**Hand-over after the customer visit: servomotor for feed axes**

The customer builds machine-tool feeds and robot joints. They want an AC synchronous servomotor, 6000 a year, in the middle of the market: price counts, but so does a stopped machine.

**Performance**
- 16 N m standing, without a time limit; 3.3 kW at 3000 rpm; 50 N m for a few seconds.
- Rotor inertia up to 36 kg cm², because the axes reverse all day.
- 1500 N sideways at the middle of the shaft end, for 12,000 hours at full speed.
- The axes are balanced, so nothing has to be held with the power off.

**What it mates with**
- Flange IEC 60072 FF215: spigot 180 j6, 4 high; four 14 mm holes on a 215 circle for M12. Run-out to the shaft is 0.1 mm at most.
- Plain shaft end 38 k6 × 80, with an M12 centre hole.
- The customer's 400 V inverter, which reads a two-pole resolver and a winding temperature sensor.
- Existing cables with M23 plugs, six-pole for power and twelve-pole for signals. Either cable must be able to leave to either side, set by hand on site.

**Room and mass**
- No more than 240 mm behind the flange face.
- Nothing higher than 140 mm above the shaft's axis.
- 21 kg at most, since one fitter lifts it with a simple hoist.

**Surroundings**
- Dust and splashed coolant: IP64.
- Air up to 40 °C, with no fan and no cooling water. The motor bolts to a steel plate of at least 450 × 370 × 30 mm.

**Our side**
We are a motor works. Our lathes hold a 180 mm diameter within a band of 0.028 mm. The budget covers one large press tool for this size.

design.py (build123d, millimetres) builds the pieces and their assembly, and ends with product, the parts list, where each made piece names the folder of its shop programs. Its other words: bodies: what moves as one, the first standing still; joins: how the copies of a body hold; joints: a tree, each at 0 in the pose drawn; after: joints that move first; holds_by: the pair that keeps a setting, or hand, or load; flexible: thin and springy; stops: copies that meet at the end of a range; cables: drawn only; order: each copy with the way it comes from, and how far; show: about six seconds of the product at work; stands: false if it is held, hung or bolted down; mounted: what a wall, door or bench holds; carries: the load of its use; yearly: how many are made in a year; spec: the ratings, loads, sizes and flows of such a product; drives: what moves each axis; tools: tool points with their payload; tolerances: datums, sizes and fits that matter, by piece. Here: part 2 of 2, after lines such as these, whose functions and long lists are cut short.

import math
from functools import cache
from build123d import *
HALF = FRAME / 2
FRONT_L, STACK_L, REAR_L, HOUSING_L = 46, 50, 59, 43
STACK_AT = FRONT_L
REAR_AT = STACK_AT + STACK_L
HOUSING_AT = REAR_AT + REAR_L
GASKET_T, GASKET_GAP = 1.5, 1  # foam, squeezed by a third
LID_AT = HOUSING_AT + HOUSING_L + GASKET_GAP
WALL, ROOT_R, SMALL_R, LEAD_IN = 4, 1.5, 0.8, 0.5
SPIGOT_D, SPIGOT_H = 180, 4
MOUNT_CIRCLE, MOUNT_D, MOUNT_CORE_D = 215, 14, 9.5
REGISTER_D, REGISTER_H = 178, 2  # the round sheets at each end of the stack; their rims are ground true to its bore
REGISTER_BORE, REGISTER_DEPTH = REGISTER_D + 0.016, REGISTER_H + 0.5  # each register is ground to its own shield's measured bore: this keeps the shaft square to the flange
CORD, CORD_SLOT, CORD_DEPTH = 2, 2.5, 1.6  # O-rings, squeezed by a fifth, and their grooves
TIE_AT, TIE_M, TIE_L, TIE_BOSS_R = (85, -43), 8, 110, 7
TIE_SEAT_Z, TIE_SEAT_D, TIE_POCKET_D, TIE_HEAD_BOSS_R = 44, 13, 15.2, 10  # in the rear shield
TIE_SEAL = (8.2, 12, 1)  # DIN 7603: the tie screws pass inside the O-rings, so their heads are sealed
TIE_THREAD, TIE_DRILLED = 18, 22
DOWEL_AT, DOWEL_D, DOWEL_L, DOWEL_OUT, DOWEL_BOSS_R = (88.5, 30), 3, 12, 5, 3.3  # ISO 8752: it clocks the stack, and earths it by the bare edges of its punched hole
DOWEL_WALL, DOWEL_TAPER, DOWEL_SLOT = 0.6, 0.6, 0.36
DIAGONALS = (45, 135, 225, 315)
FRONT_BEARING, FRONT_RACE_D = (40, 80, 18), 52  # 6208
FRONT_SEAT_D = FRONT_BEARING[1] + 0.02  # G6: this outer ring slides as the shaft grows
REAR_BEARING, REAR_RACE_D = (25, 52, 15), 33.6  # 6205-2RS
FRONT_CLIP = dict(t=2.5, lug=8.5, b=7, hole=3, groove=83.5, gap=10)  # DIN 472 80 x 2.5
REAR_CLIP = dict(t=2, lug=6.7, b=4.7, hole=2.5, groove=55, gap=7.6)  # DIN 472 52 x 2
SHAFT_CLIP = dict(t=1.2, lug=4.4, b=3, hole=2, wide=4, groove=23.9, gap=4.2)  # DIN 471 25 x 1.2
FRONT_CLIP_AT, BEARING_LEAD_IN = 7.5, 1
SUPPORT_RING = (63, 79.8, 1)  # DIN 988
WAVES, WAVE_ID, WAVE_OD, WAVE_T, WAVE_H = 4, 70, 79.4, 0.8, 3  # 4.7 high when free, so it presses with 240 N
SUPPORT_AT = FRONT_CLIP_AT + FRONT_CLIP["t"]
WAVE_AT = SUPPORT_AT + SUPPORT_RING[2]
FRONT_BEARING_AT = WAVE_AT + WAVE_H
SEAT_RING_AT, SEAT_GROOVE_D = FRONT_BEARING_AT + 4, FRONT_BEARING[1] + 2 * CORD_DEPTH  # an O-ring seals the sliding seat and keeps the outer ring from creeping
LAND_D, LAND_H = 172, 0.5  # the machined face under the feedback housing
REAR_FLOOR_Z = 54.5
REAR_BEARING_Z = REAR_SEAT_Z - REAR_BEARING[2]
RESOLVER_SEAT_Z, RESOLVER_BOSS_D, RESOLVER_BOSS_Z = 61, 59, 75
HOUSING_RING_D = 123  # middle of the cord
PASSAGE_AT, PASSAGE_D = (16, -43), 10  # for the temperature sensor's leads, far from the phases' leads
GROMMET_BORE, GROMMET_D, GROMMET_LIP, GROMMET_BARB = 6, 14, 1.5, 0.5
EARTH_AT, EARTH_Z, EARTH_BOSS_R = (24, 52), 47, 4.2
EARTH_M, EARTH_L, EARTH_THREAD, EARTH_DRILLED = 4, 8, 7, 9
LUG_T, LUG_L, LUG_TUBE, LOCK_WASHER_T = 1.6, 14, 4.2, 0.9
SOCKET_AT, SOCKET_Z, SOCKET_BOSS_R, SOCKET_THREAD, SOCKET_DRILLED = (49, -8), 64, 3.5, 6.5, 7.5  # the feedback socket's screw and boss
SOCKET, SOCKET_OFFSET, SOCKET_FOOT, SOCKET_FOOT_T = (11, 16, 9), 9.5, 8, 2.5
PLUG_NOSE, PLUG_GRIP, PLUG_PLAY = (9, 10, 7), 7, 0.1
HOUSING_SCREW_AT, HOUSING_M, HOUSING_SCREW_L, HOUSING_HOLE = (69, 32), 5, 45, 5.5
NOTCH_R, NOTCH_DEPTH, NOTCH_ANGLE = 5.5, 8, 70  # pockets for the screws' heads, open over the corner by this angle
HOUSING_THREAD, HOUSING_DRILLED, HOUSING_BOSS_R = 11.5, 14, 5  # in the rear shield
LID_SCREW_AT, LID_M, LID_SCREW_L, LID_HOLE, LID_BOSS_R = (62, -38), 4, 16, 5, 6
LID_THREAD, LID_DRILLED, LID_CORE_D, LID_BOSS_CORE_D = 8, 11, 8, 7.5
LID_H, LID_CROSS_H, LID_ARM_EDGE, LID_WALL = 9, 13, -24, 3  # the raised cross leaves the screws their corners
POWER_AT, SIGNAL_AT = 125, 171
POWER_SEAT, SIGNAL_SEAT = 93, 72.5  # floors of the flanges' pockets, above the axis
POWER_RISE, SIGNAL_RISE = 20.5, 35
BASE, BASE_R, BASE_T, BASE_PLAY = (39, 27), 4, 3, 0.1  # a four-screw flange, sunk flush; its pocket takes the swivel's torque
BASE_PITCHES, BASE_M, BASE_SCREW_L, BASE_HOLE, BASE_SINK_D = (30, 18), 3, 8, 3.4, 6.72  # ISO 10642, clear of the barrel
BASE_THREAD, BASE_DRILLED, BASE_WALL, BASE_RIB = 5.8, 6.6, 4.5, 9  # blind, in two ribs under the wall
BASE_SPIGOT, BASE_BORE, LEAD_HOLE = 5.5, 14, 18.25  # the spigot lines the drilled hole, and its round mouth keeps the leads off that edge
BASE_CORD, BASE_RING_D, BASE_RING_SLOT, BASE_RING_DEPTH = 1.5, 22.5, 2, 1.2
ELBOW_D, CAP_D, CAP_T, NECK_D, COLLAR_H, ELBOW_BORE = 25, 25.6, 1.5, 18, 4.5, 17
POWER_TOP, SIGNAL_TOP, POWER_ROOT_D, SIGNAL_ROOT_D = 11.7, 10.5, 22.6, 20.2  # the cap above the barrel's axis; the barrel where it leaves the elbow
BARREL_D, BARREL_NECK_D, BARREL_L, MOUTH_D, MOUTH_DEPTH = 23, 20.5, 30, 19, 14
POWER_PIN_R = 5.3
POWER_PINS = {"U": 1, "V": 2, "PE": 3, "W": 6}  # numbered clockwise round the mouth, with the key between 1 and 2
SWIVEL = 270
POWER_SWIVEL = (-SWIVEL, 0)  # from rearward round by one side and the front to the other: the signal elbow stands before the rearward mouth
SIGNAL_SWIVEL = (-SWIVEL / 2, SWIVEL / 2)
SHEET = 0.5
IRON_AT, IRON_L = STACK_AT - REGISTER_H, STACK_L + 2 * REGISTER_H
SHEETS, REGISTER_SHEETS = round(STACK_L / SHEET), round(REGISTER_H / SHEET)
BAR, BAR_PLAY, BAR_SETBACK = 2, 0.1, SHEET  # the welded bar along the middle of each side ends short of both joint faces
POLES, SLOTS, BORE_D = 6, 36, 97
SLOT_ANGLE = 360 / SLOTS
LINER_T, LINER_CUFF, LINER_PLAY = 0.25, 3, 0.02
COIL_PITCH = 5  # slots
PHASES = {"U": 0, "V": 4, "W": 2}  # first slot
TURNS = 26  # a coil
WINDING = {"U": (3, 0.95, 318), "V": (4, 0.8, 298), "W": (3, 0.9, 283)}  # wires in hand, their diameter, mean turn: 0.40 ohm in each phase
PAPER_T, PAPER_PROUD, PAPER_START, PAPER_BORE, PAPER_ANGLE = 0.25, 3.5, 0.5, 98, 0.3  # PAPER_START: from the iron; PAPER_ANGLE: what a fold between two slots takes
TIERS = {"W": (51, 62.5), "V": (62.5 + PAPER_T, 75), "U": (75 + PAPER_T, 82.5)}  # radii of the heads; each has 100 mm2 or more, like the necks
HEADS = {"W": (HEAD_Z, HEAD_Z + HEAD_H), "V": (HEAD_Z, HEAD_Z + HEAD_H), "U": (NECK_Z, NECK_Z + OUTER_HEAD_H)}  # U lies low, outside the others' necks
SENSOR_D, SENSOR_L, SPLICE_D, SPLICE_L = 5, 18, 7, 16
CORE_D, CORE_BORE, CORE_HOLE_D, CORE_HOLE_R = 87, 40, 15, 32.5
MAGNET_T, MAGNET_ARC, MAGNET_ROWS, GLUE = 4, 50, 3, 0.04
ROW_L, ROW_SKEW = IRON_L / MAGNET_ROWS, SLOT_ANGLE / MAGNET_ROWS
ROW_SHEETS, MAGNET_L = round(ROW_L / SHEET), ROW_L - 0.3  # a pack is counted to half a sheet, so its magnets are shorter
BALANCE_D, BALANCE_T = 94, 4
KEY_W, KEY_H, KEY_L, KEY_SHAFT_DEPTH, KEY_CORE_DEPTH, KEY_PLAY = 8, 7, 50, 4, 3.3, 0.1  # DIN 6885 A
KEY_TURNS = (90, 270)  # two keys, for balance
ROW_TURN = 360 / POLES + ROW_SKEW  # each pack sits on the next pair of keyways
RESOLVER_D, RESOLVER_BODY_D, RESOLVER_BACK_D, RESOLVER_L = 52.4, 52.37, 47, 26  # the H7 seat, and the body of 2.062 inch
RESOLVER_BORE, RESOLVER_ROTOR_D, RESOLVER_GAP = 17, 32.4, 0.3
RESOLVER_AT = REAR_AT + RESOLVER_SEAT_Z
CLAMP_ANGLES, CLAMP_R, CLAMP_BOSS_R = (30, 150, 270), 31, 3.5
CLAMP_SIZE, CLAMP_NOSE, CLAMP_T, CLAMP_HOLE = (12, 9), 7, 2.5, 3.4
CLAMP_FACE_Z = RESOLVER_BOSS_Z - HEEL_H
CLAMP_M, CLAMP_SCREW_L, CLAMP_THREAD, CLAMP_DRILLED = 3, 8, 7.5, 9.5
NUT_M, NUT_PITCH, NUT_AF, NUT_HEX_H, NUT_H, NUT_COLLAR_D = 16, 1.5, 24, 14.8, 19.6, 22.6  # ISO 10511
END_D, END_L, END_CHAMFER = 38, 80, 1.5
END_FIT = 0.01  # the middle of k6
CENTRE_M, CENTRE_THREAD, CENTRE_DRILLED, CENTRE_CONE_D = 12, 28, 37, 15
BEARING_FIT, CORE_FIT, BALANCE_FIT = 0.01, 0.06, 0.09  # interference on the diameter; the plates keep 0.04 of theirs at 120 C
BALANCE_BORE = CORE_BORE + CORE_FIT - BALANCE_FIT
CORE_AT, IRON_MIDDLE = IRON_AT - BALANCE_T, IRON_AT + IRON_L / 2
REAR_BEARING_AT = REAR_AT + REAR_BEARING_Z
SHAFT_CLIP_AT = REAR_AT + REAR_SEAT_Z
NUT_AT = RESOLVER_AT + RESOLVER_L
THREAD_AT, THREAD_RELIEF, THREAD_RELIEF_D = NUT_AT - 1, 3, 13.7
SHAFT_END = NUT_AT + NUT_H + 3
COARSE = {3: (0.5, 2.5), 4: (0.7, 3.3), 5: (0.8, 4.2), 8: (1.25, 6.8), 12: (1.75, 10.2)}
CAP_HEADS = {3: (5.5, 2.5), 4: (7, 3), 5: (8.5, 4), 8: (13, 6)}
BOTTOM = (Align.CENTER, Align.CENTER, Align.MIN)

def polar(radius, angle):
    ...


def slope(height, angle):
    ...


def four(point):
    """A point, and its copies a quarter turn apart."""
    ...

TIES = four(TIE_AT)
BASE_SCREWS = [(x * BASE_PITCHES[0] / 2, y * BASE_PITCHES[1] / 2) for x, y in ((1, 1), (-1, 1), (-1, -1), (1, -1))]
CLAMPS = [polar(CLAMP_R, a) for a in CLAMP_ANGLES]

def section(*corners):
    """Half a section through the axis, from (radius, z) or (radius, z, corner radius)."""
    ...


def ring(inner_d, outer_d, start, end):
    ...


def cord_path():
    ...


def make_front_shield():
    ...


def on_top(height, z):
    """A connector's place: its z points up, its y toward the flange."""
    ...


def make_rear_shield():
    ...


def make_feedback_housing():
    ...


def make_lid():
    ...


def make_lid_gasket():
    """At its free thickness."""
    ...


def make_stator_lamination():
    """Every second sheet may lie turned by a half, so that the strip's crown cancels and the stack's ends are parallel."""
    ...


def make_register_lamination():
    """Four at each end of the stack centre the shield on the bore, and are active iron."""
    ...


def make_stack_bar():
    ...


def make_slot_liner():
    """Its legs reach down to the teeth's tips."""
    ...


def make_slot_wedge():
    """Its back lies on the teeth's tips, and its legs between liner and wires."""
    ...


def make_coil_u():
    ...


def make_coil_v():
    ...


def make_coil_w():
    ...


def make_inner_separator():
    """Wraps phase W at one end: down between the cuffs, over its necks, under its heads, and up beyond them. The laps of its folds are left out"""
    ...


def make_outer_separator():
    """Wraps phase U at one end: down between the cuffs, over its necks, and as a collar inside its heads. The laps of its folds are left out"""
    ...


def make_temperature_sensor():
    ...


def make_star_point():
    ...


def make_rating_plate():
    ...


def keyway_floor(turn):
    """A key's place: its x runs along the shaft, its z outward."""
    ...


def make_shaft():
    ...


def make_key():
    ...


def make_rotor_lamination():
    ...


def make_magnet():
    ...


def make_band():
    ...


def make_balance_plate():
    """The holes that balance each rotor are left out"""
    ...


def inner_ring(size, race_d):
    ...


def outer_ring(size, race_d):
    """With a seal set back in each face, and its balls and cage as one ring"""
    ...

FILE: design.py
def make_front_bearing_inner():
    return inner_ring(FRONT_BEARING, FRONT_RACE_D)


def make_front_bearing_outer():
    return outer_ring(FRONT_BEARING, FRONT_RACE_D)


def make_rear_bearing_inner():
    return inner_ring(REAR_BEARING, REAR_RACE_D)


def make_rear_bearing_outer():
    return outer_ring(REAR_BEARING, REAR_RACE_D)


def bore_circlip(t, lug, b, hole, groove, gap):
    outer = groove / 2
    reach, across = outer - lug + hole, gap / 2 + hole  # a plier hole from the middle of the ring, and of the gap
    turn = math.asin(across / reach)
    with BuildPart() as clip:
        with BuildSketch() as flat:
            Circle(outer + b)
            with Locations((0, -0.2 * b)):
                Circle(outer - 0.8 * b, mode=Mode.SUBTRACT)  # the ring thins toward its lugs
            with Locations(Location((0, 0, 0), (0, 0, math.degrees(turn)))):
                with Locations((-gap / 4, -outer)):
                    Rectangle(2 * hole + gap / 2, 2 * lug)
            mirror(about=Plane.YZ)
            Circle(outer, mode=Mode.INTERSECT)
            Rectangle(gap, 2 * outer, align=(Align.CENTER, Align.MAX), mode=Mode.SUBTRACT)
            fillet(flat.vertices(), 0.2 * b)
            with Locations(*[(side * across, -reach * math.cos(turn)) for side in (-1, 1)]):
                Circle(hole / 2, mode=Mode.SUBTRACT)
        extrude(amount=t)
    return clip.part


def make_front_circlip():
    return bore_circlip(**FRONT_CLIP)


def make_rear_circlip():
    return bore_circlip(**REAR_CLIP)


def outer_circlip(t, lug, b, hole, wide, groove, gap):
    inner, across = groove / 2, gap / 2 + wide / 2
    with BuildPart() as clip:
        with BuildSketch() as flat:
            with Locations((0, 0.2 * b)):
                Circle(inner + 0.8 * b)
            with Locations((-across, -0.6 * inner), (across, -0.6 * inner)):
                Rectangle(wide, inner + lug, align=(Align.CENTER, Align.MAX))
            Circle(inner + lug, mode=Mode.INTERSECT)
            Circle(inner, mode=Mode.SUBTRACT)
            Rectangle(gap, inner + 2 * lug, align=(Align.CENTER, Align.MAX), mode=Mode.SUBTRACT)
            fillet(flat.vertices(), 0.15 * b)
            down = math.sqrt((inner + lug - hole) ** 2 - across**2)
            with Locations((-across, -down), (across, -down)):
                Circle(hole / 2, mode=Mode.SUBTRACT)
        extrude(amount=t)
    return clip.part


def make_shaft_circlip():
    return outer_circlip(**SHAFT_CLIP)


def make_support_ring():
    return ring(SUPPORT_RING[0], SUPPORT_RING[1], 0, SUPPORT_RING[2])


def make_wave_washer():
    """At its working height."""
    wave = (WAVE_H - WAVE_T) / 2
    rims = [Edge.make_spline([(*polar(d / 2, a), wave + wave * math.cos(math.radians(WAVES * a))) for a in range(0, 360, 10)], periodic=True) for d in (WAVE_ID, WAVE_OD)]
    with BuildPart() as washer:
        extrude(Face.make_surface_from_curves(*rims), amount=WAVE_T, dir=(0, 0, 1))
    return washer.part


# ==== Resolver

RESOLVER_STEP = RESOLVER_BOSS_Z - RESOLVER_SEAT_Z  # level with the clamps' heels


def make_resolver_stator():
    bore, r, back = RESOLVER_ROTOR_D / 2 + RESOLVER_GAP, RESOLVER_BODY_D / 2, RESOLVER_BACK_D / 2
    with BuildPart() as stator:
        revolve(section((bore, 0), (r - 0.3, 0), (r, 0.3), (r, RESOLVER_STEP), (back, RESOLVER_STEP), (back, RESOLVER_L, 1), (bore, RESOLVER_L)), Axis.Z)
    return stator.part


def make_resolver_rotor():
    return ring(RESOLVER_BORE, RESOLVER_ROTOR_D, 0, RESOLVER_L)


def make_resolver_clamp():
    with BuildPart() as clamp:
        with BuildSketch():
            with Locations((CLAMP_SIZE[0] / 2 - CLAMP_NOSE, 0)):
                RectangleRounded(*CLAMP_SIZE, 1.5)
            Circle(CLAMP_HOLE / 2, mode=Mode.SUBTRACT)
        extrude(amount=CLAMP_T)
    return clamp.part


def make_resolver_nut():
    corner = NUT_AF / 2 / math.cos(math.radians(30))
    with BuildPart() as nut:
        with BuildSketch():
            RegularPolygon(NUT_AF / 2, 6, major_radius=False)
        extrude(amount=NUT_H)
        revolve(section((NUT_M / 2, 0), (NUT_AF / 2 - 0.3, 0), (corner + 0.1, 1.5), (corner + 0.1, NUT_HEX_H - 1.5), (NUT_AF / 2 - 0.3, NUT_HEX_H), (NUT_COLLAR_D / 2, NUT_HEX_H),
                        (NUT_COLLAR_D / 2, NUT_H, 1.7), (NUT_M / 2, NUT_H)), Axis.Z, mode=Mode.INTERSECT)
    return nut.part


def make_feedback_socket():
    """About its screw; it takes the leads of resolver and sensor, and opens toward +y."""
    with BuildPart() as socket:
        with BuildSketch():
            with Locations((-SOCKET_FOOT / 4, 0)):
                RectangleRounded(1.5 * SOCKET_FOOT, SOCKET_FOOT, 2)
            Circle(CLAMP_HOLE / 2, mode=Mode.SUBTRACT)
        extrude(amount=SOCKET_FOOT_T)
        with Locations((-SOCKET_OFFSET, 0)):
            Box(*SOCKET, align=BOTTOM)
        add(plug_nose(PLUG_PLAY), mode=Mode.SUBTRACT)
    return socket.part


def plug_nose(play):
    """Two bevelled edges key it. The contacts are left out"""
    with BuildPart() as nose:
        with Locations((-SOCKET_OFFSET, SOCKET[1] / 2, SOCKET[2] / 2)):
            Box(PLUG_NOSE[0] + 2 * play, PLUG_NOSE[1] + play, PLUG_NOSE[2] + 2 * play, align=(Align.CENTER, Align.MAX, Align.CENTER))
        chamfer(nose.edges().filter_by(Axis.Y).group_by(Axis.Z)[-1], 1.5)
    return nose.part


def make_feedback_plug():
    """On the signal connector's pigtail; it passes the hole under that connector."""
    with BuildPart() as plug:
        with Locations((-SOCKET_OFFSET, (SOCKET[1] + PLUG_GRIP) / 2)):
            Box(SOCKET[0], PLUG_GRIP, SOCKET[2], align=BOTTOM)
        add(plug_nose(0))
    return plug.part


# ==== Connectors: a flanged base, the elbow that swivels on it, and the contact insert. The barrel points along -y.

STOP_R, STOP_D, STOP_H = 10.5, 2, 1.5  # a pin in an arc ends the swivel


def make_connector_base():
    r, bore = NECK_D / 2, BASE_BORE / 2
    with BuildPart() as base:
        with BuildSketch():
            RectangleRounded(*BASE, BASE_R)
            Circle(bore, mode=Mode.SUBTRACT)
        extrude(amount=BASE_T)
        revolve(section((bore, -BASE_SPIGOT, 1), (r - LEAD_IN, -BASE_SPIGOT), (r, LEAD_IN - BASE_SPIGOT), (r, BASE_T + COLLAR_H), (bore, BASE_T + COLLAR_H, 1)), Axis.Z)
        add(ring(BASE_RING_D - BASE_RING_SLOT, BASE_RING_D + BASE_RING_SLOT, 0, BASE_RING_DEPTH), mode=Mode.SUBTRACT)
        with Locations(*[(x, y, BASE_T) for x, y in BASE_SCREWS]):
            CounterSinkHole(BASE_HOLE / 2, BASE_SINK_D / 2, counter_sink_angle=90)
        with Locations((0, STOP_R, BASE_T)):
            Cylinder(STOP_D / 2, STOP_H, align=BOTTOM)
    return base.part


def elbow(rise, top, root_d, swivel):
    r, root, neck, bore, foot, crown = BARREL_D / 2, root_d / 2, BARREL_NECK_D / 2, ELBOW_BORE / 2, BASE_T + 0.05, rise + top
    arc, seat = SWIVEL + 2 * math.degrees(math.asin(STOP_D / 2 / STOP_R)), BARREL_L - MOUTH_DEPTH
    on_barrel = Location((0, 0, rise), (90, 0, 0))
    with BuildPart() as barrel:  # its root, the groove of the plug's seal, a collar, and the M23 x 1 thread
        revolve(section((0, 0), (root, 0), (root, 15), (neck - 0.6, 15.5), (neck - 0.6, 17), (r, 17.8), (r, 20), (neck, 20.5), (neck, 21.5), (r, 22), (r, 27), (neck + 0.3, 27.8), (neck + 0.3, BARREL_L - 0.5),
                        (neck - 0.2, BARREL_L), (0, BARREL_L)), Axis.Z)
    with BuildPart() as mouth:
        revolve(section((0, 0), (bore - 0.5, 0), (bore - 0.5, seat), (MOUTH_D / 2, seat), (MOUTH_D / 2, BARREL_L), (0, BARREL_L)), Axis.Z)
    with BuildPart() as part:
        revolve(section((0, foot), (ELBOW_D / 2, foot), (ELBOW_D / 2, crown - CAP_T), (CAP_D / 2, crown - CAP_T), (CAP_D / 2, crown, 0.8), (0, crown)), Axis.Z)
        add(on_barrel * barrel.part)
        revolve(section((0, foot), (NECK_D / 2 + 0.03, foot), (NECK_D / 2 + 0.03, foot + COLLAR_H), (bore, foot + COLLAR_H), (bore, rise + bore), (0, rise + bore)), Axis.Z, mode=Mode.SUBTRACT)
        add(on_barrel * mouth.part, mode=Mode.SUBTRACT)
        groove = section((STOP_R - 1.1, foot), (STOP_R + 1.1, foot), (STOP_R + 1.1, foot + STOP_H), (STOP_R - 1.1, foot + STOP_H))
        revolve(Rot(0, 0, 90 - sum(swivel) / 2 - arc / 2) * groove, Axis.Z, arc, mode=Mode.SUBTRACT)
    return part.part


def make_power_elbow():
    return elbow(POWER_RISE, POWER_TOP, POWER_ROOT_D, POWER_SWIVEL)


def make_signal_elbow():
    return elbow(SIGNAL_RISE, SIGNAL_TOP, SIGNAL_ROOT_D, SIGNAL_SWIVEL)


def insert(pins, pin_d):
    """An insulator with its pin contacts, and the key that lets the plug in one way only."""
    with BuildPart() as part:
        Cylinder(MOUTH_D / 2, 3, align=BOTTOM)
        with Locations(*pins):
            Cylinder(pin_d / 2, MOUTH_DEPTH - 3, align=BOTTOM)
        with Locations((0, MOUTH_D / 2 - 0.9)):
            Box(2, 1.6, MOUTH_DEPTH - 2, align=BOTTOM)
    return part.part


def make_power_insert():
    return insert([polar(POWER_PIN_R, a) for a in range(0, 360, 60)], 2)


def make_signal_insert():
    return insert([polar(6, a) for a in range(30, 390, 40)] + [polar(2.3, a) for a in range(90, 450, 120)], 1)


# ==== Standard parts

def cap_screw(m, length):
    """ISO 4762."""
    head, key = CAP_HEADS[m]
    tip = min(0.12 * m, 0.6)
    with BuildPart() as screw:
        revolve(section((0, -length), (m / 2 - tip, -length), (m / 2, tip - length), (m / 2, 0), (head / 2, 0), (head / 2, 0.9 * m), (head / 2 - 0.08 * m, m), (0, m)), Axis.Z)
        with BuildSketch(Plane.XY.offset(m)):
            RegularPolygon(key / 2, 6, major_radius=False)
        extrude(amount=-0.55 * m, mode=Mode.SUBTRACT)
    return screw.part


def make_tie_screw():
    return cap_screw(TIE_M, TIE_L)


def make_tie_seal():
    return ring(TIE_SEAL[0], TIE_SEAL[1], 0, TIE_SEAL[2])


def make_housing_screw():
    return cap_screw(HOUSING_M, HOUSING_SCREW_L)


def make_lid_screw():
    return cap_screw(LID_M, LID_SCREW_L)


def make_clamp_screw():
    return cap_screw(CLAMP_M, CLAMP_SCREW_L)


def make_connector_screw():
    """ISO 10642; its head's face is z = 0."""
    r, head = BASE_M / 2, BASE_SINK_D / 2
    with BuildPart() as screw:
        revolve(section((0, -BASE_SCREW_L), (r - 0.3, -BASE_SCREW_L), (r, 0.3 - BASE_SCREW_L), (r, r - head), (head, 0), (0, 0)), Axis.Z)
        with BuildSketch():
            RegularPolygon(1, 6, major_radius=False)
        extrude(amount=-1.1, mode=Mode.SUBTRACT)
    return screw.part


def make_earth_screw():
    return cap_screw(EARTH_M, EARTH_L)


def make_dowel():
    """A slotted spring pin, as fitted."""
    with BuildPart() as dowel:
        Cylinder(DOWEL_D / 2, DOWEL_L, align=BOTTOM)
        chamfer(dowel.edges().filter_by(GeomType.CIRCLE), DOWEL_TAPER, DOWEL_WALL / 2)
        Cylinder(DOWEL_D / 2 - DOWEL_WALL, DOWEL_L, align=BOTTOM, mode=Mode.SUBTRACT)
        Box(DOWEL_SLOT, DOWEL_D, DOWEL_L, align=(Align.CENTER, Align.MAX, Align.MIN), mode=Mode.SUBTRACT)
    return dowel.part


def o_ring(middle_d, cord):
    with BuildPart() as part:
        Torus(middle_d / 2, cord / 2)
    return part.part


def make_stack_o_ring():
    """Laid into its groove."""
    path = cord_path()
    with BuildPart() as part:
        with BuildSketch(Plane(path @ 0, z_dir=path % 0)):
            Circle(CORD / 2)
        sweep(path=path)
    return part.part


def make_housing_o_ring():
    return o_ring(HOUSING_RING_D, CORD)


def make_seat_o_ring():
    return o_ring(FRONT_BEARING[1] + CORD, CORD)


def make_connector_o_ring():
    return o_ring(BASE_RING_D, BASE_CORD)


def make_grommet():
    r, bore, wall = PASSAGE_D / 2, GROMMET_BORE / 2, REAR_L - LAND_H - REAR_FLOOR_Z
    with BuildPart() as grommet:
        revolve(section((bore, -GROMMET_LIP), (r - GROMMET_BARB, -GROMMET_LIP), (r + GROMMET_BARB, 0), (r, 0), (r, wall), (GROMMET_D / 2, wall),
                        (GROMMET_D / 2, wall + GROMMET_LIP, 1), (bore, wall + GROMMET_LIP, 1)), Axis.Z)
    return grommet.part


def make_earth_lug():
    with BuildPart() as lug:
        with BuildSketch():
            Circle(EARTH_M)
            Rectangle(LUG_L / 2 + 1, LUG_TUBE - 0.4, align=(Align.MIN, Align.CENTER))
            Circle((EARTH_M + 0.3) / 2, mode=Mode.SUBTRACT)
        extrude(amount=LUG_T)
        with BuildSketch(Plane.YZ.offset(LUG_L)):
            with Locations((0, LUG_TUBE / 2)):
                Circle(LUG_TUBE / 2)
        extrude(amount=-LUG_L / 2)
        with BuildSketch(Plane.YZ.offset(LUG_L)):
            with Locations((0, LUG_TUBE / 2)):
                Circle(1.3)
        extrude(amount=1.5 - LUG_L / 2, mode=Mode.SUBTRACT)
    return lug.part


def make_lock_washer():
    with BuildPart() as washer:
        add(ring(4.1, 7.6, 0, LOCK_WASHER_T))
        with Locations(Location((3, 0, LOCK_WASHER_T / 2), (30, 0, 0))):
            Box(4, 0.3, 4, mode=Mode.SUBTRACT)
    return washer.part


# ==== Places

MOTOR = Location(Plane((0, 0, HALF), x_dir=(0, 1, 0), z_dir=(1, 0, 0)))  # the shaft points to -x


def at(z, x=0.0, y=0.0, turn=0.0, forward=False):
    """A place in the motor; forward: the piece's z points to the shaft end."""
    return MOTOR * Pos(x, y, z) * Rot(0, 0, turn) * Rot(0, 180 * forward, 0)


def point(x, y, z):
    return [round(v, 2) for v in at(z, x, y).position]


def way(x, y, z):
    return [z, x, y]


POWER, SIGNAL = MOTOR * on_top(POWER_SEAT, POWER_AT).location, MOTOR * on_top(SIGNAL_SEAT, SIGNAL_AT).location
CONNECTORS = {"power": (POWER, POWER_RISE), "signal": (SIGNAL, SIGNAL_RISE)}
SLOT_TURNS = [SLOT_ANGLE * (k + 0.5) for k in range(SLOTS)]
HEAD_ENDS = {phase: IRON_MIDDLE + high for phase, (_, high) in HEADS.items()}
HEAD_END, MIDDLE_TIER = HEAD_ENDS["V"], sum(TIERS["V"]) / 2
SENSOR_TURN, STAR_TURN = 255, 205  # on the heads of two V coils
EARTH_FACE = REAR_AT + EARTH_Z
SOCKET_PLACE = at(REAR_AT + SOCKET_Z, *SOCKET_AT)


def coil_places(phase):
    return [at(IRON_MIDDLE, turn=SLOT_TURNS[PHASES[phase] + 1] + COIL_PITCH * SLOT_ANGLE / 2 + k * 360 / POLES) for k in range(POLES)]


def paper_places(phase):
    return [at(IRON_MIDDLE, turn=SLOT_ANGLE * (PHASES[phase] + 1) + 180 / POLES, forward=forward) for forward in (True, False)]


def in_mouth(name):
    place, rise = CONNECTORS[name]
    return place * Pos(0, MOUTH_DEPTH - BARREL_L, rise) * Rot(90, 0, 0)


if __name__ == "__main__":
    stator_sheet, register_sheet, rotor_sheet, bar, liner, wedge = make_stator_lamination(), make_register_lamination(), make_rotor_lamination(), make_stack_bar(), make_slot_liner(), make_slot_wedge()
    coil_u, coil_v, coil_w, inner_separator, outer_separator = make_coil_u(), make_coil_v(), make_coil_w(), make_inner_separator(), make_outer_separator()
    magnet, balance_plate, clamp, base, dowel = make_magnet(), make_balance_plate(), make_resolver_clamp(), make_connector_base(), make_dowel()
    tie_screw, housing_screw, lid_screw, clamp_screw, connector_screw = make_tie_screw(), make_housing_screw(), make_lid_screw(), make_clamp_screw(), make_connector_screw()
    stack_o_ring, connector_o_ring, tie_seal, key = make_stack_o_ring(), make_connector_o_ring(), make_tie_seal(), make_key()
    assembly = Compound(children=[
        at(0) * make_front_shield(),  # Front shield-1
        at(REAR_AT) * make_rear_shield(),  # Rear shield-1
        at(HOUSING_AT) * make_feedback_housing(),  # Feedback housing-1
        at(LID_AT - (GASKET_T + GASKET_GAP) / 2) * make_lid_gasket(),  # Lid gasket-1
        at(LID_AT) * make_lid(),  # Lid-1
        *[at(STACK_AT + k * SHEET) * stator_sheet for k in range(SHEETS)],  # Stator lamination
        *[at(z + k * SHEET) * register_sheet for z in (IRON_AT, REAR_AT) for k in range(REGISTER_SHEETS)],  # Register lamination
        *[at(STACK_AT + BAR_SETBACK, side * (HALF - BAR / 2)) * bar for side in (-1, 1)],  # Stack bar
        *[at(IRON_AT - LINER_CUFF, turn=a) * liner for a in SLOT_TURNS],  # Slot liner
        *[at(IRON_AT - LINER_CUFF, turn=a) * wedge for a in SLOT_TURNS],  # Slot wedge
        *[place * coil_u for place in coil_places("U")],  # Coil U
        *[place * coil_v for place in coil_places("V")],  # Coil V
        *[place * coil_w for place in coil_places("W")],  # Coil W
        *[place * inner_separator for place in paper_places("W")],  # Inner separator
        *[place * outer_separator for place in paper_places("U")],  # Outer separator
        at(HEAD_END + SENSOR_D / 2, *polar(MIDDLE_TIER, SENSOR_TURN), SENSOR_TURN + 90) * make_temperature_sensor(),  # Temperature sensor-1
        at(HEAD_END + SPLICE_D / 2, *polar(MIDDLE_TIER, STAR_TURN), STAR_TURN + 90) * make_star_point(),  # Star point-1
        MOTOR * on_top(HALF, IRON_MIDDLE).location * make_rating_plate(),  # Rating plate-1
        at(0) * make_shaft(),  # Shaft-1
        *[MOTOR * keyway_floor(a).location * key for a in KEY_TURNS],  # Key
        *[at(IRON_AT + k * SHEET, turn=k // ROW_SHEETS * ROW_TURN) * rotor_sheet for k in range(MAGNET_ROWS * ROW_SHEETS)],  # Rotor lamination
        *[at(z) * balance_plate for z in (CORE_AT, IRON_AT + IRON_L)],  # Balance plate
        *[at(IRON_AT + (row + 0.5) * ROW_L - MAGNET_L / 2, turn=row * ROW_SKEW + k * 360 / POLES) * magnet for row in range(MAGNET_ROWS) for k in range(POLES)],  # Magnet
        at(IRON_AT) * make_band(),  # Band-1
        at(FRONT_BEARING_AT) * make_front_bearing_inner(),  # Front bearing inner-1
        at(FRONT_BEARING_AT) * make_front_bearing_outer(),  # Front bearing outer-1
        at(FRONT_CLIP_AT) * make_front_circlip(),  # Front circlip-1
        at(SUPPORT_AT) * make_support_ring(),  # Support ring-1
        at(WAVE_AT) * make_wave_washer(),  # Wave washer-1
        at(SEAT_RING_AT) * make_seat_o_ring(),  # Seat O-ring-1
        at(REAR_BEARING_AT) * make_rear_bearing_inner(),  # Rear bearing inner-1
        at(REAR_BEARING_AT) * make_rear_bearing_outer(),  # Rear bearing outer-1
        at(REAR_BEARING_AT - REAR_CLIP["t"]) * make_rear_circlip(),  # Rear circlip-1
        at(SHAFT_CLIP_AT) * make_shaft_circlip(),  # Shaft circlip-1
        at(RESOLVER_AT) * make_resolver_stator(),  # Resolver stator-1
        at(RESOLVER_AT) * make_resolver_rotor(),  # Resolver rotor-1
        at(NUT_AT) * make_resolver_nut(),  # Resolver nut-1
        *[at(REAR_AT + RESOLVER_BOSS_Z, *polar(CLAMP_R, a), a) * clamp for a in CLAMP_ANGLES],  # Resolver clamp
        *[at(REAR_AT + RESOLVER_BOSS_Z + CLAMP_T, x, y) * clamp_screw for x, y in CLAMPS],  # Clamp screw
        SOCKET_PLACE * make_feedback_socket(),  # Feedback socket-1
        SOCKET_PLACE * make_feedback_plug(),  # Feedback plug-1
        SOCKET_PLACE * Pos(0, 0, SOCKET_FOOT_T) * clamp_screw,  # Socket screw-1
        *[at(REAR_AT + TIE_SEAT_Z, x, y) * tie_seal for x, y in TIES],  # Tie seal
        *[at(REAR_AT + TIE_SEAT_Z + TIE_SEAL[2], x, y) * tie_screw for x, y in TIES],  # Tie screw
        *[at(HOUSING_AT + HOUSING_L - NOTCH_DEPTH, x, y) * housing_screw for x, y in four(HOUSING_SCREW_AT)],  # Housing screw
        *[at(LID_AT + LID_H, x, y) * lid_screw for x, y in four(LID_SCREW_AT)],  # Lid screw
        *[at(z, *DOWEL_AT) * dowel for z in (STACK_AT + DOWEL_OUT - DOWEL_L, REAR_AT - DOWEL_OUT)],  # Dowel
        *[at(z) * stack_o_ring for z in (STACK_AT - CORD_DEPTH / 2, REAR_AT + CORD_DEPTH / 2)],  # Stack O-ring
        at(HOUSING_AT - CORD_DEPTH / 2) * make_housing_o_ring(),  # Housing O-ring-1
        at(REAR_AT + REAR_FLOOR_Z, *PASSAGE_AT) * make_grommet(),  # Grommet-1
        at(EARTH_FACE, *EARTH_AT, forward=True) * make_earth_lug(),  # Earth lug-1
        at(EARTH_FACE - LUG_T, *EARTH_AT, forward=True) * make_lock_washer(),  # Lock washer-1
        at(EARTH_FACE - LUG_T - LOCK_WASHER_T, *EARTH_AT, forward=True) * make_earth_screw(),  # Earth screw-1
        POWER * base,  # Power base-1
        POWER * make_power_elbow(),  # Power elbow-1
        in_mouth("power") * make_power_insert(),  # Power insert-1
        SIGNAL * base,  # Signal base-1
        SIGNAL * make_signal_elbow(),  # Signal elbow-1
        in_mouth("signal") * make_signal_insert(),  # Signal insert-1
        *[place * Pos(0, 0, BASE_RING_DEPTH / 2) * connector_o_ring for place in (POWER, SIGNAL)],  # Connector O-ring
        *[place * Pos(x, y, BASE_T) * connector_screw for place in (POWER, SIGNAL) for x, y in BASE_SCREWS],  # Connector screw
    ])


# ==== The product

def copies(name, count, first=1):
    return [f"{name}-{k}" for k in range(first, first + count)]


def put(names, direction, travel):
    return {"put": [names] if isinstance(names, str) else names, "from": direction, "travel": travel}


def in_place(names, how):
    return [{"put": [name], "in_place": how} for name in names]


def thread(male, m, start, end, pitch=None):
    return {"male": male, "d": m, "pitch": pitch or COARSE[m][0], "from": list(start), "to": list(end)}


def blind(places, z, m, depth):
    return [thread(False, m, (x, y, z), (x, y, z + depth)) for x, y in places]


def fit(d, z, size, turn=0):
    """A round face about the piece's axis, with its tolerance on the size as drawn."""
    return {"at": [*(round(v, 3) for v in polar(d / 2, turn)), z], "size": size}


def under_connector(height, z):
    return [thread(False, BASE_M, (x, height, z + y), (x, height - BASE_THREAD, z + y)) for x, y in BASE_SCREWS]


def outward(angle):
    return way(*(round(v, 4) for v in polar(1, angle)), 0)


FRONT, REAR, UP = [-1, 0, 0], [1, 0, 0], [0, 0, 1]
STATOR_SHEETS, ROTOR_SHEETS = copies("Stator lamination", SHEETS), copies("Rotor lamination", MAGNET_ROWS * ROW_SHEETS)
STACK = copies("Register lamination", REGISTER_SHEETS) + STATOR_SHEETS + copies("Register lamination", REGISTER_SHEETS, REGISTER_SHEETS + 1)
PACKS = [ROTOR_SHEETS[row * ROW_SHEETS:][:ROW_SHEETS] for row in range(MAGNET_ROWS)]
LINERS, WEDGES, MAGNETS = copies("Slot liner", SLOTS), copies("Slot wedge", SLOTS), copies("Magnet", POLES * MAGNET_ROWS)
COILS = {phase: copies(f"Coil {phase}", POLES) for phase in PHASES}
SLOT_COIL = {(first + 1 + k * SLOTS // POLES + leg) % SLOTS: COILS[phase][k] for phase, first in PHASES.items() for k in range(POLES) for leg in (0, COIL_PITCH)}
MIDDLE_SHEET, PINNED = STATOR_SHEETS[SHEETS // 2], int((DOWEL_OUT - DOWEL_TAPER) / SHEET)
CAST = {"material": "aluminium A380", "finish": "cast aluminium"}
IRON = "electrical steel M400-50A"  # the strip comes coated with bonding varnish
PAPER = {"bought": f"aramid phase paper {PAPER_T}, class F, cut and folded", "material": "aramid paper", "finish": "#e6d9b0 plastic", "flexible": True}
CLIP = {"material": "spring steel", "finish": "blackened spring steel"}
POWER_UNIT = "angled swivel receptacle M23, four-screw flange, 6 pins, 630 V 30 A, IP67"
SIGNAL_UNIT = "angled swivel receptacle M23, four-screw flange, 12 pins, 160 V 7 A, IP67"
FEEDBACK_UNIT = "keyed wire-to-wire {}, 8 ways, 250 V 3 A, 125 C"
RESOLVER_UNIT = "frameless resolver, size 21, 2 poles, 7 V 10 kHz, ratio 0.5"
FRONT_UNIT = "deep-groove ball bearing 6208-2RS C3, 40 x 80 x 18"


def wire(phase):
    count, d, turn = WINDING[phase]
    grams = round(TURNS * turn * count * math.pi / 4 * d**2 * COPPER)
    return {"bought": f"enamelled copper wire {d}, grade 2, class F: {TURNS} turns of {count} wires, 400 V 10.3 A", "material": "copper", "finish": "copper", "grams": grams}


def wedges(phase):
    return [WEDGES[slot] for slot, name in sorted(SLOT_COIL.items()) if name in COILS[phase]]


def lead(d, colour, *corners, connector=None):
    """A lead along corners in the motor's frame, each rounded to just over three diameters. Its last bend may lie in a connector's elbow."""
    corners = [Vector(c) for c in corners]
    ways = [(b - a).normalized() for a, b in zip(corners, corners[1:])]
    stations = [(corners[0], ways[0])]
    for corner, before, after in zip(corners[1:], ways, ways[1:]):
        short = slope(LEAD_BEND * d, before.get_angle(after) / 2)
        stations += [(corner - before * short, before), (corner + after * short, after)]
    stations.append((corners[-1], ways[-1]))
    bodies = ["stator"] * (len(stations) - 3) + [connector or "stator"] * 3
    return {"d": d, "finish": f"{colour} plastic", "through": [[body, point(*p), way(*(round(v, 3) for v in w))] for body, (p, w) in zip(bodies, stations)]}


def on_head(phase, angle, z):
    """The corners by which a lead rises from a phase's rear head to z."""
    place = polar(sum(TIERS[phase]) / 2, angle)
    return (*place, HEAD_ENDS[phase]), (*place, z)


def capsule_end(turn, d, along, side):
    """A point along the axis of what lies on the V heads at that turn."""
    return Vector(*polar(MIDDLE_TIER + side, turn), HEAD_END + d / 2) + Vector(polar(along, turn + 90))

def power_lead(core, colour, level, *start):
    """To its contact through a service loop, which lets the receptacle be wired 45 above its seat and is too short to reach the rotor."""
    (x, y), z = polar(POWER_PIN_R, 180 - 60 * POWER_PINS[core]), LOOP_Z + level * LOOP_STEP
    riser, back, height = POWER_AT + (-0.5 if y > 1 else 1), LOOP_BACK - x, POWER_SEAT + POWER_RISE + y
    return lead(LEAD_D, colour, *start, (*LOOP_END, z), (LOOP_END[0], back, z), (x, back, riser), (x, height, riser), (x, height, POWER_AT + BARREL_L - MOUTH_DEPTH), connector="power connector")


def phase_lead(phase, colour, level):
    """It leaves its head's lacing right under the connector."""
    return power_lead(phase, colour, level, *on_head(phase, LEAD_TURN, LOOP_Z + level * LOOP_STEP))


def star_lead(phase, colour, side):
    end = capsule_end(STAR_TURN, SPLICE_D, -SPLICE_L / 2, side)
    return lead(LEAD_D, colour, *on_head(phase, STAR_TURN - 50, LOOP_Z + 1), capsule_end(STAR_TURN, SPLICE_D, -SPLICE_L / 2 - 14, side) + Vector(0, 0, 3), end)


def sensor_lead(colour, side):
    (x, y), z = PASSAGE_AT, SOCKET_MIDDLE.Z - 2 - side
    return lead(SENSOR_LEAD_D, colour, capsule_end(SENSOR_TURN, SENSOR_D, SENSOR_L / 2, side), capsule_end(SENSOR_TURN, SENSOR_D, SENSOR_L / 2 + 7 + side, side), (x + side, y, REAR_AT + EARTH_Z - 4),
                (x + side, y, z), (SOCKET_MIDDLE.X + side, y, z), (SOCKET_MIDDLE.X + side, SOCKET_MIDDLE.Y - SOCKET[1] / 2, z))


def resolver_lead(colour, side):
    """With a bow that lets the resolver's stator be turned to its zero."""
    x, z, bow = SOCKET_MIDDLE.X + side, SOCKET_MIDDLE.Z + 2, PASSAGE_AT[1] + 4 - side
    start = polar(RESOLVER_BACK_D / 2, -50 - 2.5 * side)
    return lead(PAIR_D, colour, (*start, NUT_AT - 5), (start[0] + 4, bow, NUT_AT - 5), (x, bow, z + 4), (x, SOCKET_MIDDLE.Y - SOCKET[1] / 2 - 8, z), (x, SOCKET_MIDDLE.Y - SOCKET[1] / 2, z))


def pigtail():
    """Four twisted pairs from the feedback plug to the signal connector's insert, with slack for the swivel, but too short to reach the resolver's nut."""
    (x, y, z), height = SOCKET_MIDDLE, SIGNAL_SEAT + SIGNAL_RISE
    return lead(PIGTAIL_D, "grey", (x, y + SOCKET[1] / 2 + PLUG_GRIP, z), (x, 34, z), (0, 48, SIGNAL_AT), (0, height, SIGNAL_AT),
                (0, height, SIGNAL_AT + BARREL_L - MOUTH_DEPTH), connector="signal connector")


COPPER = 0.00896  # grams a mm3
LEAD_D, PAIR_D, SENSOR_LEAD_D, PIGTAIL_D = 2.4, 2, 2, 4.2  # 1.5 mm2, a twisted pair, 0.25 mm2 in PTFE and a glass-silicone sleeve, 8 x 0.14 mm2
LEAD_BEND, LEAD_TURN, LOOP_Z, LOOP_STEP, LOOP_END, LOOP_BACK = 3.1, 80, 127.5, 3, (-23, 50), 73
LUG_MOUTH = Vector(EARTH_AT[0] - LUG_L, EARTH_AT[1], EARTH_FACE - LUG_TUBE / 2)
SOCKET_MIDDLE = Vector(SOCKET_AT[0] - SOCKET_OFFSET, SOCKET_AT[1], REAR_AT + SOCKET_Z + SOCKET[2] / 2)
SWIVELS = {"power": POWER_SWIVEL, "signal": SIGNAL_SWIVEL}

product = {
    "name": "AC synchronous servomotor, 16 N m, 3000 rpm",
    "yearly": 6000,
    "pieces": {
        "Front shield": {"folder": "front_shield", **CAST, "threads": blind(TIES, FRONT_L, TIE_M, -TIE_THREAD)},
        "Rear shield": {"folder": "rear_shield", **CAST, "threads": blind(four(HOUSING_SCREW_AT), REAR_L, HOUSING_M, -HOUSING_THREAD) + blind(CLAMPS, CLAMP_FACE_Z, CLAMP_M, -CLAMP_THREAD)
                        + blind([EARTH_AT], EARTH_Z, EARTH_M, EARTH_THREAD) + blind([SOCKET_AT], SOCKET_Z, CLAMP_M, -SOCKET_THREAD) + under_connector(POWER_SEAT, POWER_AT - REAR_AT)},
        "Feedback housing": {"folder": "feedback_housing", **CAST, "threads": blind(four(LID_SCREW_AT), HOUSING_L, LID_M, -LID_THREAD) + under_connector(SIGNAL_SEAT, SIGNAL_AT - HOUSING_AT)},
        "Lid": {"folder": "lid", **CAST},
        "Lid gasket": {"folder": "lid_gasket", "material": "foam", "finish": "black rubber"},  # closed-cell nitrile, which withstands the oil in coolant
        "Stator lamination": {"folder": "stator_lamination", "material": IRON, "finish": "black paint"},  # only the outside of the welded stack is painted
        "Register lamination": {"folder": "register_lamination", "material": IRON, "finish": "steel"},
        "Stack bar": {"folder": "stack_bar", "material": "stainless steel 304", "finish": "stainless steel"},
        "Slot liner": {"folder": "slot_liner", "material": "PET", "finish": "#f0ead8 plastic", "flexible": True},  # class F laminate on a polyester film
        "Slot wedge": {"folder": "slot_wedge", "material": "PET", "finish": "#f0ead8 plastic"},
        "Shaft": {"folder": "shaft", "material": "steel C45", "finish": "bright steel", "threads": [thread(True, NUT_M, (0, 0, THREAD_AT), (0, 0, SHAFT_END), NUT_PITCH), thread(False, CENTRE_M, (0, 0, -END_L), (0, 0, CENTRE_THREAD - END_L))]},
        "Rotor lamination": {"folder": "rotor_lamination", "material": IRON, "finish": "steel"},
        "Balance plate": {"folder": "balance_plate", "material": "aluminium 5052-H32", "finish": "aluminium"},
        "Resolver clamp": {"folder": "resolver_clamp", "material": "structural steel S355", "finish": "zinc steel"},
        "Coil U": wire("U"), "Coil V": wire("V"), "Coil W": wire("W"),
        "Inner separator": {**PAPER, "grams": 4}, "Outer separator": {**PAPER, "grams": 4},
        "Temperature sensor": {"bought": "silicon temperature sensor KTY84-130, 2 leads, reinforced insulation to IEC 61800-5-1: PTFE tube and glass-silicone sleeve, tested at 4 kV", "material": "glass fibre", "finish": "white plastic", "grams": 0.8},
        "Star point": {"bought": "crimp splice 6 mm2 in a glass sleeve", "material": "copper", "finish": "#e6d9b0 plastic", "grams": 3},
        "Rating plate": {"bought": "self-adhesive foil label 48 x 26", "material": "aluminium foil", "finish": "light grey plastic", "grams": 0.5},
        "Magnet": {"bought": f"NdFeB arc magnet N38UH, R{CORE_D / 2 + MAGNET_T} x {MAGNET_T} x {MAGNET_L:g}, {MAGNET_ARC} degrees", "material": "NdFeB", "finish": "nickel", "grams": 21},  # magnetised on the rotor, north and south in turn
        "Band": {"bought": "glass banding tape with epoxy resin, 0.2 thick, two layers", "material": "glass fibre", "finish": "#b9a35c plastic", "grams": 12},
        "Front bearing inner": {"bought": FRONT_UNIT, "material": "bearing steel 100Cr6", "finish": "bright steel", "grams": 110},
        "Front bearing outer": {"bought": FRONT_UNIT, "material": "bearing steel 100Cr6", "finish": "steel", "grams": 260},
        "Rear bearing inner": {"bought": "BEARING 6205", "grams": 40},
        "Rear bearing outer": {"bought": "BEARING 6205", "grams": 90},  # the sealed kind, 2RS C3
        "Front circlip": {"bought": "bore circlip DIN 472 80 x 2.5, groove 83.5 x 2.65, zinc-flake coated", **CLIP, "finish": "zinc steel", "grams": 24.4},
        "Rear circlip": {"bought": "bore circlip DIN 472 52 x 2, groove 55 x 2.15", **CLIP, "grams": 8.6},
        "Shaft circlip": {"bought": "shaft circlip DIN 471 25 x 1.2, groove 23.9 x 1.3", **CLIP, "grams": 1.8},
        "Key": {"bought": f"parallel key DIN6885 A {KEY_W} x {KEY_H} x {KEY_L}, steel C45", "material": "steel C45", "finish": "bright steel", "grams": 21.2},
        "Support ring": {"bought": "shim ring 63 x 80 x 1, zinc-plated steel, DIN 988", "material": "steel", "finish": "zinc steel", "grams": 15},
        "Wave washer": {"bought": "wave spring washer for bearing 6208, 79.4 x 70 x 0.8, 4 waves, 240 N at 3 high, zinc-flake coated", "material": "spring steel", "finish": "zinc steel", "grams": 7},
        "Resolver stator": {"bought": RESOLVER_UNIT, "material": "steel", "finish": "steel", "grams": 170},
        "Resolver rotor": {"bought": RESOLVER_UNIT, "material": "steel", "finish": "copper", "grams": 90},
        "Resolver nut": {"bought": f"ISO10511 M{NUT_M}x{NUT_PITCH}"},
        "Power base": {"bought": POWER_UNIT, "material": "zinc", "finish": "nickel", "grams": 22},
        "Power elbow": {"bought": POWER_UNIT, "material": "zinc", "finish": "chrome", "grams": 60},
        "Power insert": {"bought": POWER_UNIT, "material": "PBT-GF30 V0", "finish": "black plastic", "grams": 8},
        "Signal base": {"bought": SIGNAL_UNIT, "material": "zinc", "finish": "nickel", "grams": 22},
        "Signal elbow": {"bought": SIGNAL_UNIT, "material": "zinc", "finish": "chrome", "grams": 75},
        "Signal insert": {"bought": SIGNAL_UNIT, "material": "PBT-GF30 V0", "finish": "black plastic", "grams": 6},
        "Feedback socket": {"bought": FEEDBACK_UNIT.format("socket with a screw foot"), "material": "PA6-GF30 V0", "finish": "white plastic", "grams": 2},
        "Feedback plug": {"bought": FEEDBACK_UNIT.format("plug"), "material": "PA6-GF30 V0", "finish": "white plastic", "grams": 2},
        "Connector screw": {"bought": f"ISO10642 M{BASE_M}x{BASE_SCREW_L}", "finish": "zinc steel"},
        "Socket screw": {"bought": f"ISO4762 M{CLAMP_M}x{CLAMP_SCREW_L}"},
        "Tie screw": {"bought": f"ISO4762 M{TIE_M}x{TIE_L}", "finish": "zinc steel"},
        "Tie seal": {"bought": "flat sealing ring DIN 7603 8 x 12 x 1, copper, for M8", "material": "copper, annealed", "finish": "copper", "grams": 0.54},
        "Housing screw": {"bought": f"ISO4762 M{HOUSING_M}x{HOUSING_SCREW_L}", "finish": "zinc steel"},
        "Lid screw": {"bought": f"ISO4762 M{LID_M}x{LID_SCREW_L}", "finish": "zinc steel"},
        "Clamp screw": {"bought": f"ISO4762 M{CLAMP_M}x{CLAMP_SCREW_L}"},
        "Earth screw": {"bought": f"ISO4762 M{EARTH_M}x{EARTH_L}", "finish": "zinc steel"},
        "Lock washer": {"bought": "spring lock washer M4, DIN 127 B, 4.1 x 7.6 x 0.9", "material": "zinc steel", "finish": "zinc steel", "grams": 0.2},
        "Earth lug": {"bought": "bare ring terminal 2.5 mm2, M4", "material": "copper, tinned", "finish": "tin", "grams": 1.2},
        "Grommet": {"bought": "push-in silicone grommet, bore 6, for a 10 hole in a 4 wall", "material": "silicone", "finish": "black rubber", "grams": 0.5},
        "Dowel": {"bought": f"slotted spring pin ISO 8752 {DOWEL_D} x {DOWEL_L}, heavy duty, 6.32 kN", "material": "spring steel", "finish": "oiled spring steel", "grams": 0.39, "flexible": True},
        "Stack O-ring": {"bought": "O-ring 219 x 2, FKM, laid into a shaped groove", "material": "rubber FKM", "finish": "black rubber", "grams": 4},
        "Housing O-ring": {"bought": f"ORING {HOUSING_RING_D - CORD}x{CORD}", "material": "rubber FKM"},
        "Seat O-ring": {"bought": f"ORING {FRONT_BEARING[1]}x{CORD}", "material": "rubber FKM"},
        "Connector O-ring": {"bought": f"ORING {BASE_RING_D - BASE_CORD:g}x{BASE_CORD}", "material": "rubber FKM"},
    },
    "bodies": {
        "stator": ["Front shield-1"],
        "rotor": ["Shaft-1", *copies("Key", 2), *ROTOR_SHEETS, *copies("Balance plate", 2), *MAGNETS, "Band-1", "Front bearing inner-1", "Rear bearing inner-1", "Shaft circlip-1", "Resolver rotor-1", "Resolver nut-1"],
        "power connector": ["Power elbow-1", "Power insert-1"],
        "signal connector": ["Signal elbow-1", "Signal insert-1"],
    },
    # Tightened to: tie screws 10 N m, housing screws 4, lid and earth screws 1.5, connector screws 1, clamp and socket screws 0.5
    "joins": [
        *[[a, b, "glue"] for pack in [STACK, *PACKS] for a, b in zip(pack, pack[1:])],  # the sheets' varnish, baked under pressure, bonds and seals them to the teeth's tips
        *[[sheet, bar, "weld"] for sheet in STATOR_SHEETS[1:-1] for bar in copies("Stack bar", 2)],  # laser seams along both sides of each bar
        *[[liner, MIDDLE_SHEET, "glue"] for liner in LINERS],
        *[[SLOT_COIL[k], piece, "glue"] for k in range(SLOTS) for piece in (LINERS[k], WEDGES[k])],
        *[[tape, COILS["V"][0], "glue"] for tape in copies("Inner separator", 2) + copies("Outer separator", 2)],
        ["Temperature sensor-1", "Coil V-4", "glue"], ["Star point-1", "Coil V-3", "glue"],  # laced on before the resin
        ["Rating plate-1", MIDDLE_SHEET, "glue"],
        *[[piece, "Shaft-1", "press"] for piece in [*ROTOR_SHEETS, *copies("Balance plate", 2), "Front bearing inner-1", "Rear bearing inner-1"]],  # the plates are shrunk on warm
        *[[magnet, PACKS[k // POLES][ROW_SHEETS // 2], "glue"] for k, magnet in enumerate(MAGNETS)],  # to every sheet of its row
        *[["Band-1", magnet, "glue"] for magnet in MAGNETS],
        *[["Dowel-1", piece, "press"] for piece in ["Front shield-1", *STATOR_SHEETS[:PINNED]]], *[["Dowel-2", piece, "press"] for piece in ["Rear shield-1", *STATOR_SHEETS[-PINNED:]]],
        ["Front circlip-1", "Front shield-1", "snap"], ["Rear circlip-1", "Rear shield-1", "snap"], ["Shaft circlip-1", "Shaft-1", "snap"], ["Grommet-1", "Rear shield-1", "snap"],
        ["Feedback plug-1", "Feedback socket-1", "press"],  # its contacts grip
    ],
    "joints": [
        {"name": "shaft", "type": "hinge", "on": "stator", "moves": "rotor", "at": point(0, 0, 0), "axis": REAR},
        {"name": "power swivel", "type": "hinge", "on": "stator", "moves": "power connector", "at": point(0, POWER_SEAT, POWER_AT), "axis": UP, "range": POWER_SWIVEL, "holds_by": ["Power base-1", "Power elbow-1"]},
        {"name": "signal swivel", "type": "hinge", "on": "stator", "moves": "signal connector", "at": point(0, SIGNAL_SEAT, SIGNAL_AT), "axis": UP, "range": SIGNAL_SWIVEL, "holds_by": ["Signal base-1", "Signal elbow-1"],
         "after": {"power swivel": -90}},  # the bare elbow's range: with a plug on, the rear shield ends it near 95 each way
    ],
    "stops": [{"joint": f"{name} swivel", "at": end, "between": [f"{name.title()} elbow-1", f"{name.title()} base-1"]} for name, ends in SWIVELS.items() for end in ends],
    # 156 turns a phase on 54 of iron, warm: 16 N m at 10.3 A standing, 10.5 N m at 3000 rpm, and 50 N m at 36 A, where the teeth begin to saturate
    # 0.40 ohm a phase lose 187 W standing at 140 C: 0.49 K/W make that 92 K of class F's 105, at 40 C and flanged to a steel plate 450 x 370 x 30, as such motors are rated
    "drives": [{"joint": "shaft", "by": [MIDDLE_SHEET, "Magnet-7"], "rated": 16, "peak": 50, "speed": 3000 * 6, "brake": False}],
    "tools": [{"on": "Shaft-1", "at": point(0, 0, -END_L / 2), "payload_kg": 0}],
    # Rails, all from the inverter in its own cabinet, which also holds the stop circuit (it brakes the shaft, then removes torque):
    #   U, V, W: 400 V, 0 to 150 Hz, 10.3 A, 36 A for a few seconds; power connector pins 1, 2, 6 -> 1.5 mm2 leads -> six coils a phase in series, every second one reversed -> star point
    #   the inverter's fuses and current limit protect the winding
    #   protective earth: power connector pin 3 -> lug and screw on the rear shield -> spring pins -> end sheets -> welded bars -> the sheets between; pins 4 and 5 are for a brake, which this version hasn't
    #   resolver: 7 V, 10 kHz, 50 mA on one pair; sine and cosine return on two more; feedback socket and plug -> signal connector -> the inverter's feedback input
    #   temperature sensor: 2 mA on two leads, double-insulated up to the feedback socket; plug -> signal connector -> the inverter's thermal cut-out
    # The power leads' crimped contacts go up through the elbow and latch into the insert outside the motor. The receptacle then goes straight down, and the slack folds into the loop
    "cables": [
        phase_lead("U", "black", 2), phase_lead("V", "blue", 1), phase_lead("W", "red", 0),
        power_lead("PE", "#9bbf30", 3, LUG_MOUTH, LUG_MOUTH - Vector(LUG_L, 0, 0)),
        star_lead("U", "black", LEAD_D), star_lead("V", "blue", 0), star_lead("W", "red", -LEAD_D),
        sensor_lead("white", -1.2), sensor_lead("brown", 1.2),
        resolver_lead("red", -2.5), resolver_lead("yellow", 0), resolver_lead("blue", 2.5), pigtail(),
    ],
    "order": [
        {"group": "stack", "steps": [
            {"put": STACK[:1]}, *[put(sheet, REAR, 10) for sheet in STACK[1:]],  # on a mandrel in the bore, pressed between parallel plates, welded, then baked
            put("Stack bar-1", [0, -1, 0], 10), put("Stack bar-2", [0, 1, 0], 10), put(LINERS, REAR, 70),
            # Each phase's coils are wound on formers, and drawn in through the slots' mouths in one stroke with their wedges
            put(wedges("U"), REAR, 70), *in_place(COILS["U"], "wound"), *in_place(copies("Outer separator", 2), "wound"),
            put(wedges("V"), REAR, 90), *in_place(COILS["V"], "wound"), *in_place(copies("Inner separator", 2), "wound"),
            put(wedges("W"), REAR, 90), *in_place(COILS["W"], "wound"), put(["Temperature sensor-1", "Star point-1"], REAR, 10)]},  # impregnated, then each register is ground to its own shield's measured bore
        *[{"group": f"pack {row}", "steps": [{"put": pack[:1]}, *[put(sheet, REAR, 10) for sheet in pack[1:]]]} for row, pack in enumerate(PACKS, 1)],  # baked like the stack
        {"group": "rotor", "steps": [
            {"put": ["Shaft-1"]}, put("Balance plate-1", REAR, 170), *[put(f"Key-{k}", outward(a), 15) for k, a in enumerate(KEY_TURNS, 1)],
            *[put(f"@pack {row + 1}", REAR, 165) for row in range(MAGNET_ROWS)],
            *[put(magnet, outward(k // POLES * ROW_SKEW + k * 360 / POLES), 15) for k, magnet in enumerate(MAGNETS)], put("Balance plate-2", REAR, 115), *in_place(["Band-1"], "wound"),
            put(["Front bearing inner-1", "Front bearing outer-1"], FRONT, 115)]},
        {"group": "front", "steps": [
            {"put": ["Front shield-1"]}, put("Front circlip-1", FRONT, 20), put("Support ring-1", REAR, 45), put("Wave washer-1", REAR, 45), put("Seat O-ring-1", REAR, 35),
            put("Dowel-1", REAR, 15), put("Stack O-ring-1", REAR, 10)]},
        {"put": ["Rear shield-1"]},
        put(["Rear bearing inner-1", "Rear bearing outer-1"], FRONT, 60), put("Rear circlip-1", FRONT, 50), put("Grommet-1", REAR, 25),
        put("Earth lug-1", FRONT, 55), put("Lock washer-1", FRONT, 55), put("Earth screw-1", FRONT, 60), put("Dowel-2", FRONT, 15), put("Stack O-ring-2", FRONT, 10),
        put("@rotor", FRONT, 115), put("Shaft circlip-1", REAR, 60),
        # Against the magnets' pull, a fixture holds the shaft end by its M12 centre hole, and a lead screw lowers the stack on four guide rods through the tie holes
        # The stack pauses 80 short, while its leads are fed out through the connector's hole and the grommet; once its register is home, the rods are drawn out rearward
        put("@stack", FRONT, 210), put("@front", FRONT, 135), put(copies("Tie seal", 4), REAR, 65), put(copies("Tie screw", 4), REAR, 175),
        put(["Resolver stator-1", "Resolver rotor-1"], REAR, 55), put("Resolver nut-1", REAR, 25), put(copies("Resolver clamp", 3), REAR, 40), put(copies("Clamp screw", 3), REAR, 45),
        put("Feedback socket-1", REAR, 50), put("Socket screw-1", REAR, 55),
        put("Housing O-ring-1", REAR, 55), put("Feedback housing-1", REAR, 55), put(copies("Housing screw", 4), REAR, 60),
        put("Connector O-ring-2", UP, 30), put(["Signal base-1", "Signal elbow-1", "Signal insert-1"], UP, 30), put(copies("Connector screw", 4, 5), UP, 60),
        {"put": ["Feedback plug-1"], "path": [way(0, 12, 0), way(0, 0, 50)]},
        put("Connector O-ring-1", UP, 30), put(["Power base-1", "Power elbow-1", "Power insert-1"], UP, 35), put(copies("Connector screw", 4), UP, 45),
        put("Lid gasket-1", REAR, 15), put("Lid-1", REAR, 15), put(copies("Lid screw", 4), REAR, 25), put("Rating plate-1", UP, 40),
    ],
    "show": [
        {"move": {"power swivel": -180}, "seconds": 0.9}, {"move": {"signal swivel": -70}, "seconds": 0.6},
        {"move": {"shaft": 90}, "seconds": 0.6}, {"move": {"shaft": -180}, "seconds": 0.8}, {"move": {"shaft": 1440}, "seconds": 2.4, "steady": True},
        {"move": {"signal swivel": 0}, "seconds": 0.4}, {"move": {"power swivel": 0}, "seconds": 0.6},
    ],
    "carries": [{"on": ["Shaft-1"], "newtons": 1500}],
    "tolerances": {
        "Shaft": {"features": [
            fit(END_D + END_FIT, -END_L / 2, "js6"), fit(CORE_BORE + CORE_FIT, IRON_MIDDLE, "js5"),
            fit(FRONT_BEARING[0] + BEARING_FIT, FRONT_BEARING_AT, [-0.008, 0.003]), fit(REAR_BEARING[0] + BEARING_FIT, REAR_BEARING_AT + REAR_BEARING[2] / 2, [-0.008, 0.001])]},  # k5
        "Front shield": {"features": [
            fit(SPIGOT_D, -SPIGOT_H / 2, [-0.011, 0.014]),  # j6; the lathe's band is 0.003 wider, so every spigot is gauged
            *[fit(FRONT_SEAT_D, SEAT_RING_AT + side * CORD_SLOT, [-0.01, 0.009]) for side in (-1, 1)],  # G6
            fit(REGISTER_BORE, FRONT_L - REGISTER_H / 2, "JS7", DIAGONALS[0])]},
        "Rear shield": {"features": [
            fit(REAR_BEARING[1], REAR_BEARING_Z + REAR_BEARING[2] / 2, "H6"), fit(RESOLVER_D, RESOLVER_SEAT_Z + RESOLVER_STEP / 2, "H7"), fit(REGISTER_BORE, REGISTER_H / 2, "JS7", DIAGONALS[0])]},
        "Register lamination": {"features": [fit(REGISTER_D, SHEET / 2, "js5", DIAGONALS[0])]},  # counted from its own shield's measured bore less 0.016: 0.007 to 0.025 play
        "Rotor lamination": {"features": [fit(CORE_BORE, SHEET / 2, [-0.04, 0.04])]},
        "Balance plate": {"features": [fit(BALANCE_BORE, BALANCE_T / 2, "H7")]},
    },
    "stands": False,
    "mounted": ["Front shield-1"],
    "spec": {"grams": 17000, "volts": 400, "watts": 3300, "ip": 64, "mates": [["Front shield-1", f"PCD {MOUNT_CIRCLE}"]],
             "loads": [{"on": "Shaft-1", "newtons": 1500, "way": [0, 0, -1], "at": point(0, 0, -END_L / 2)}, {"joint": "shaft", "newton_metres": 50}]},
}
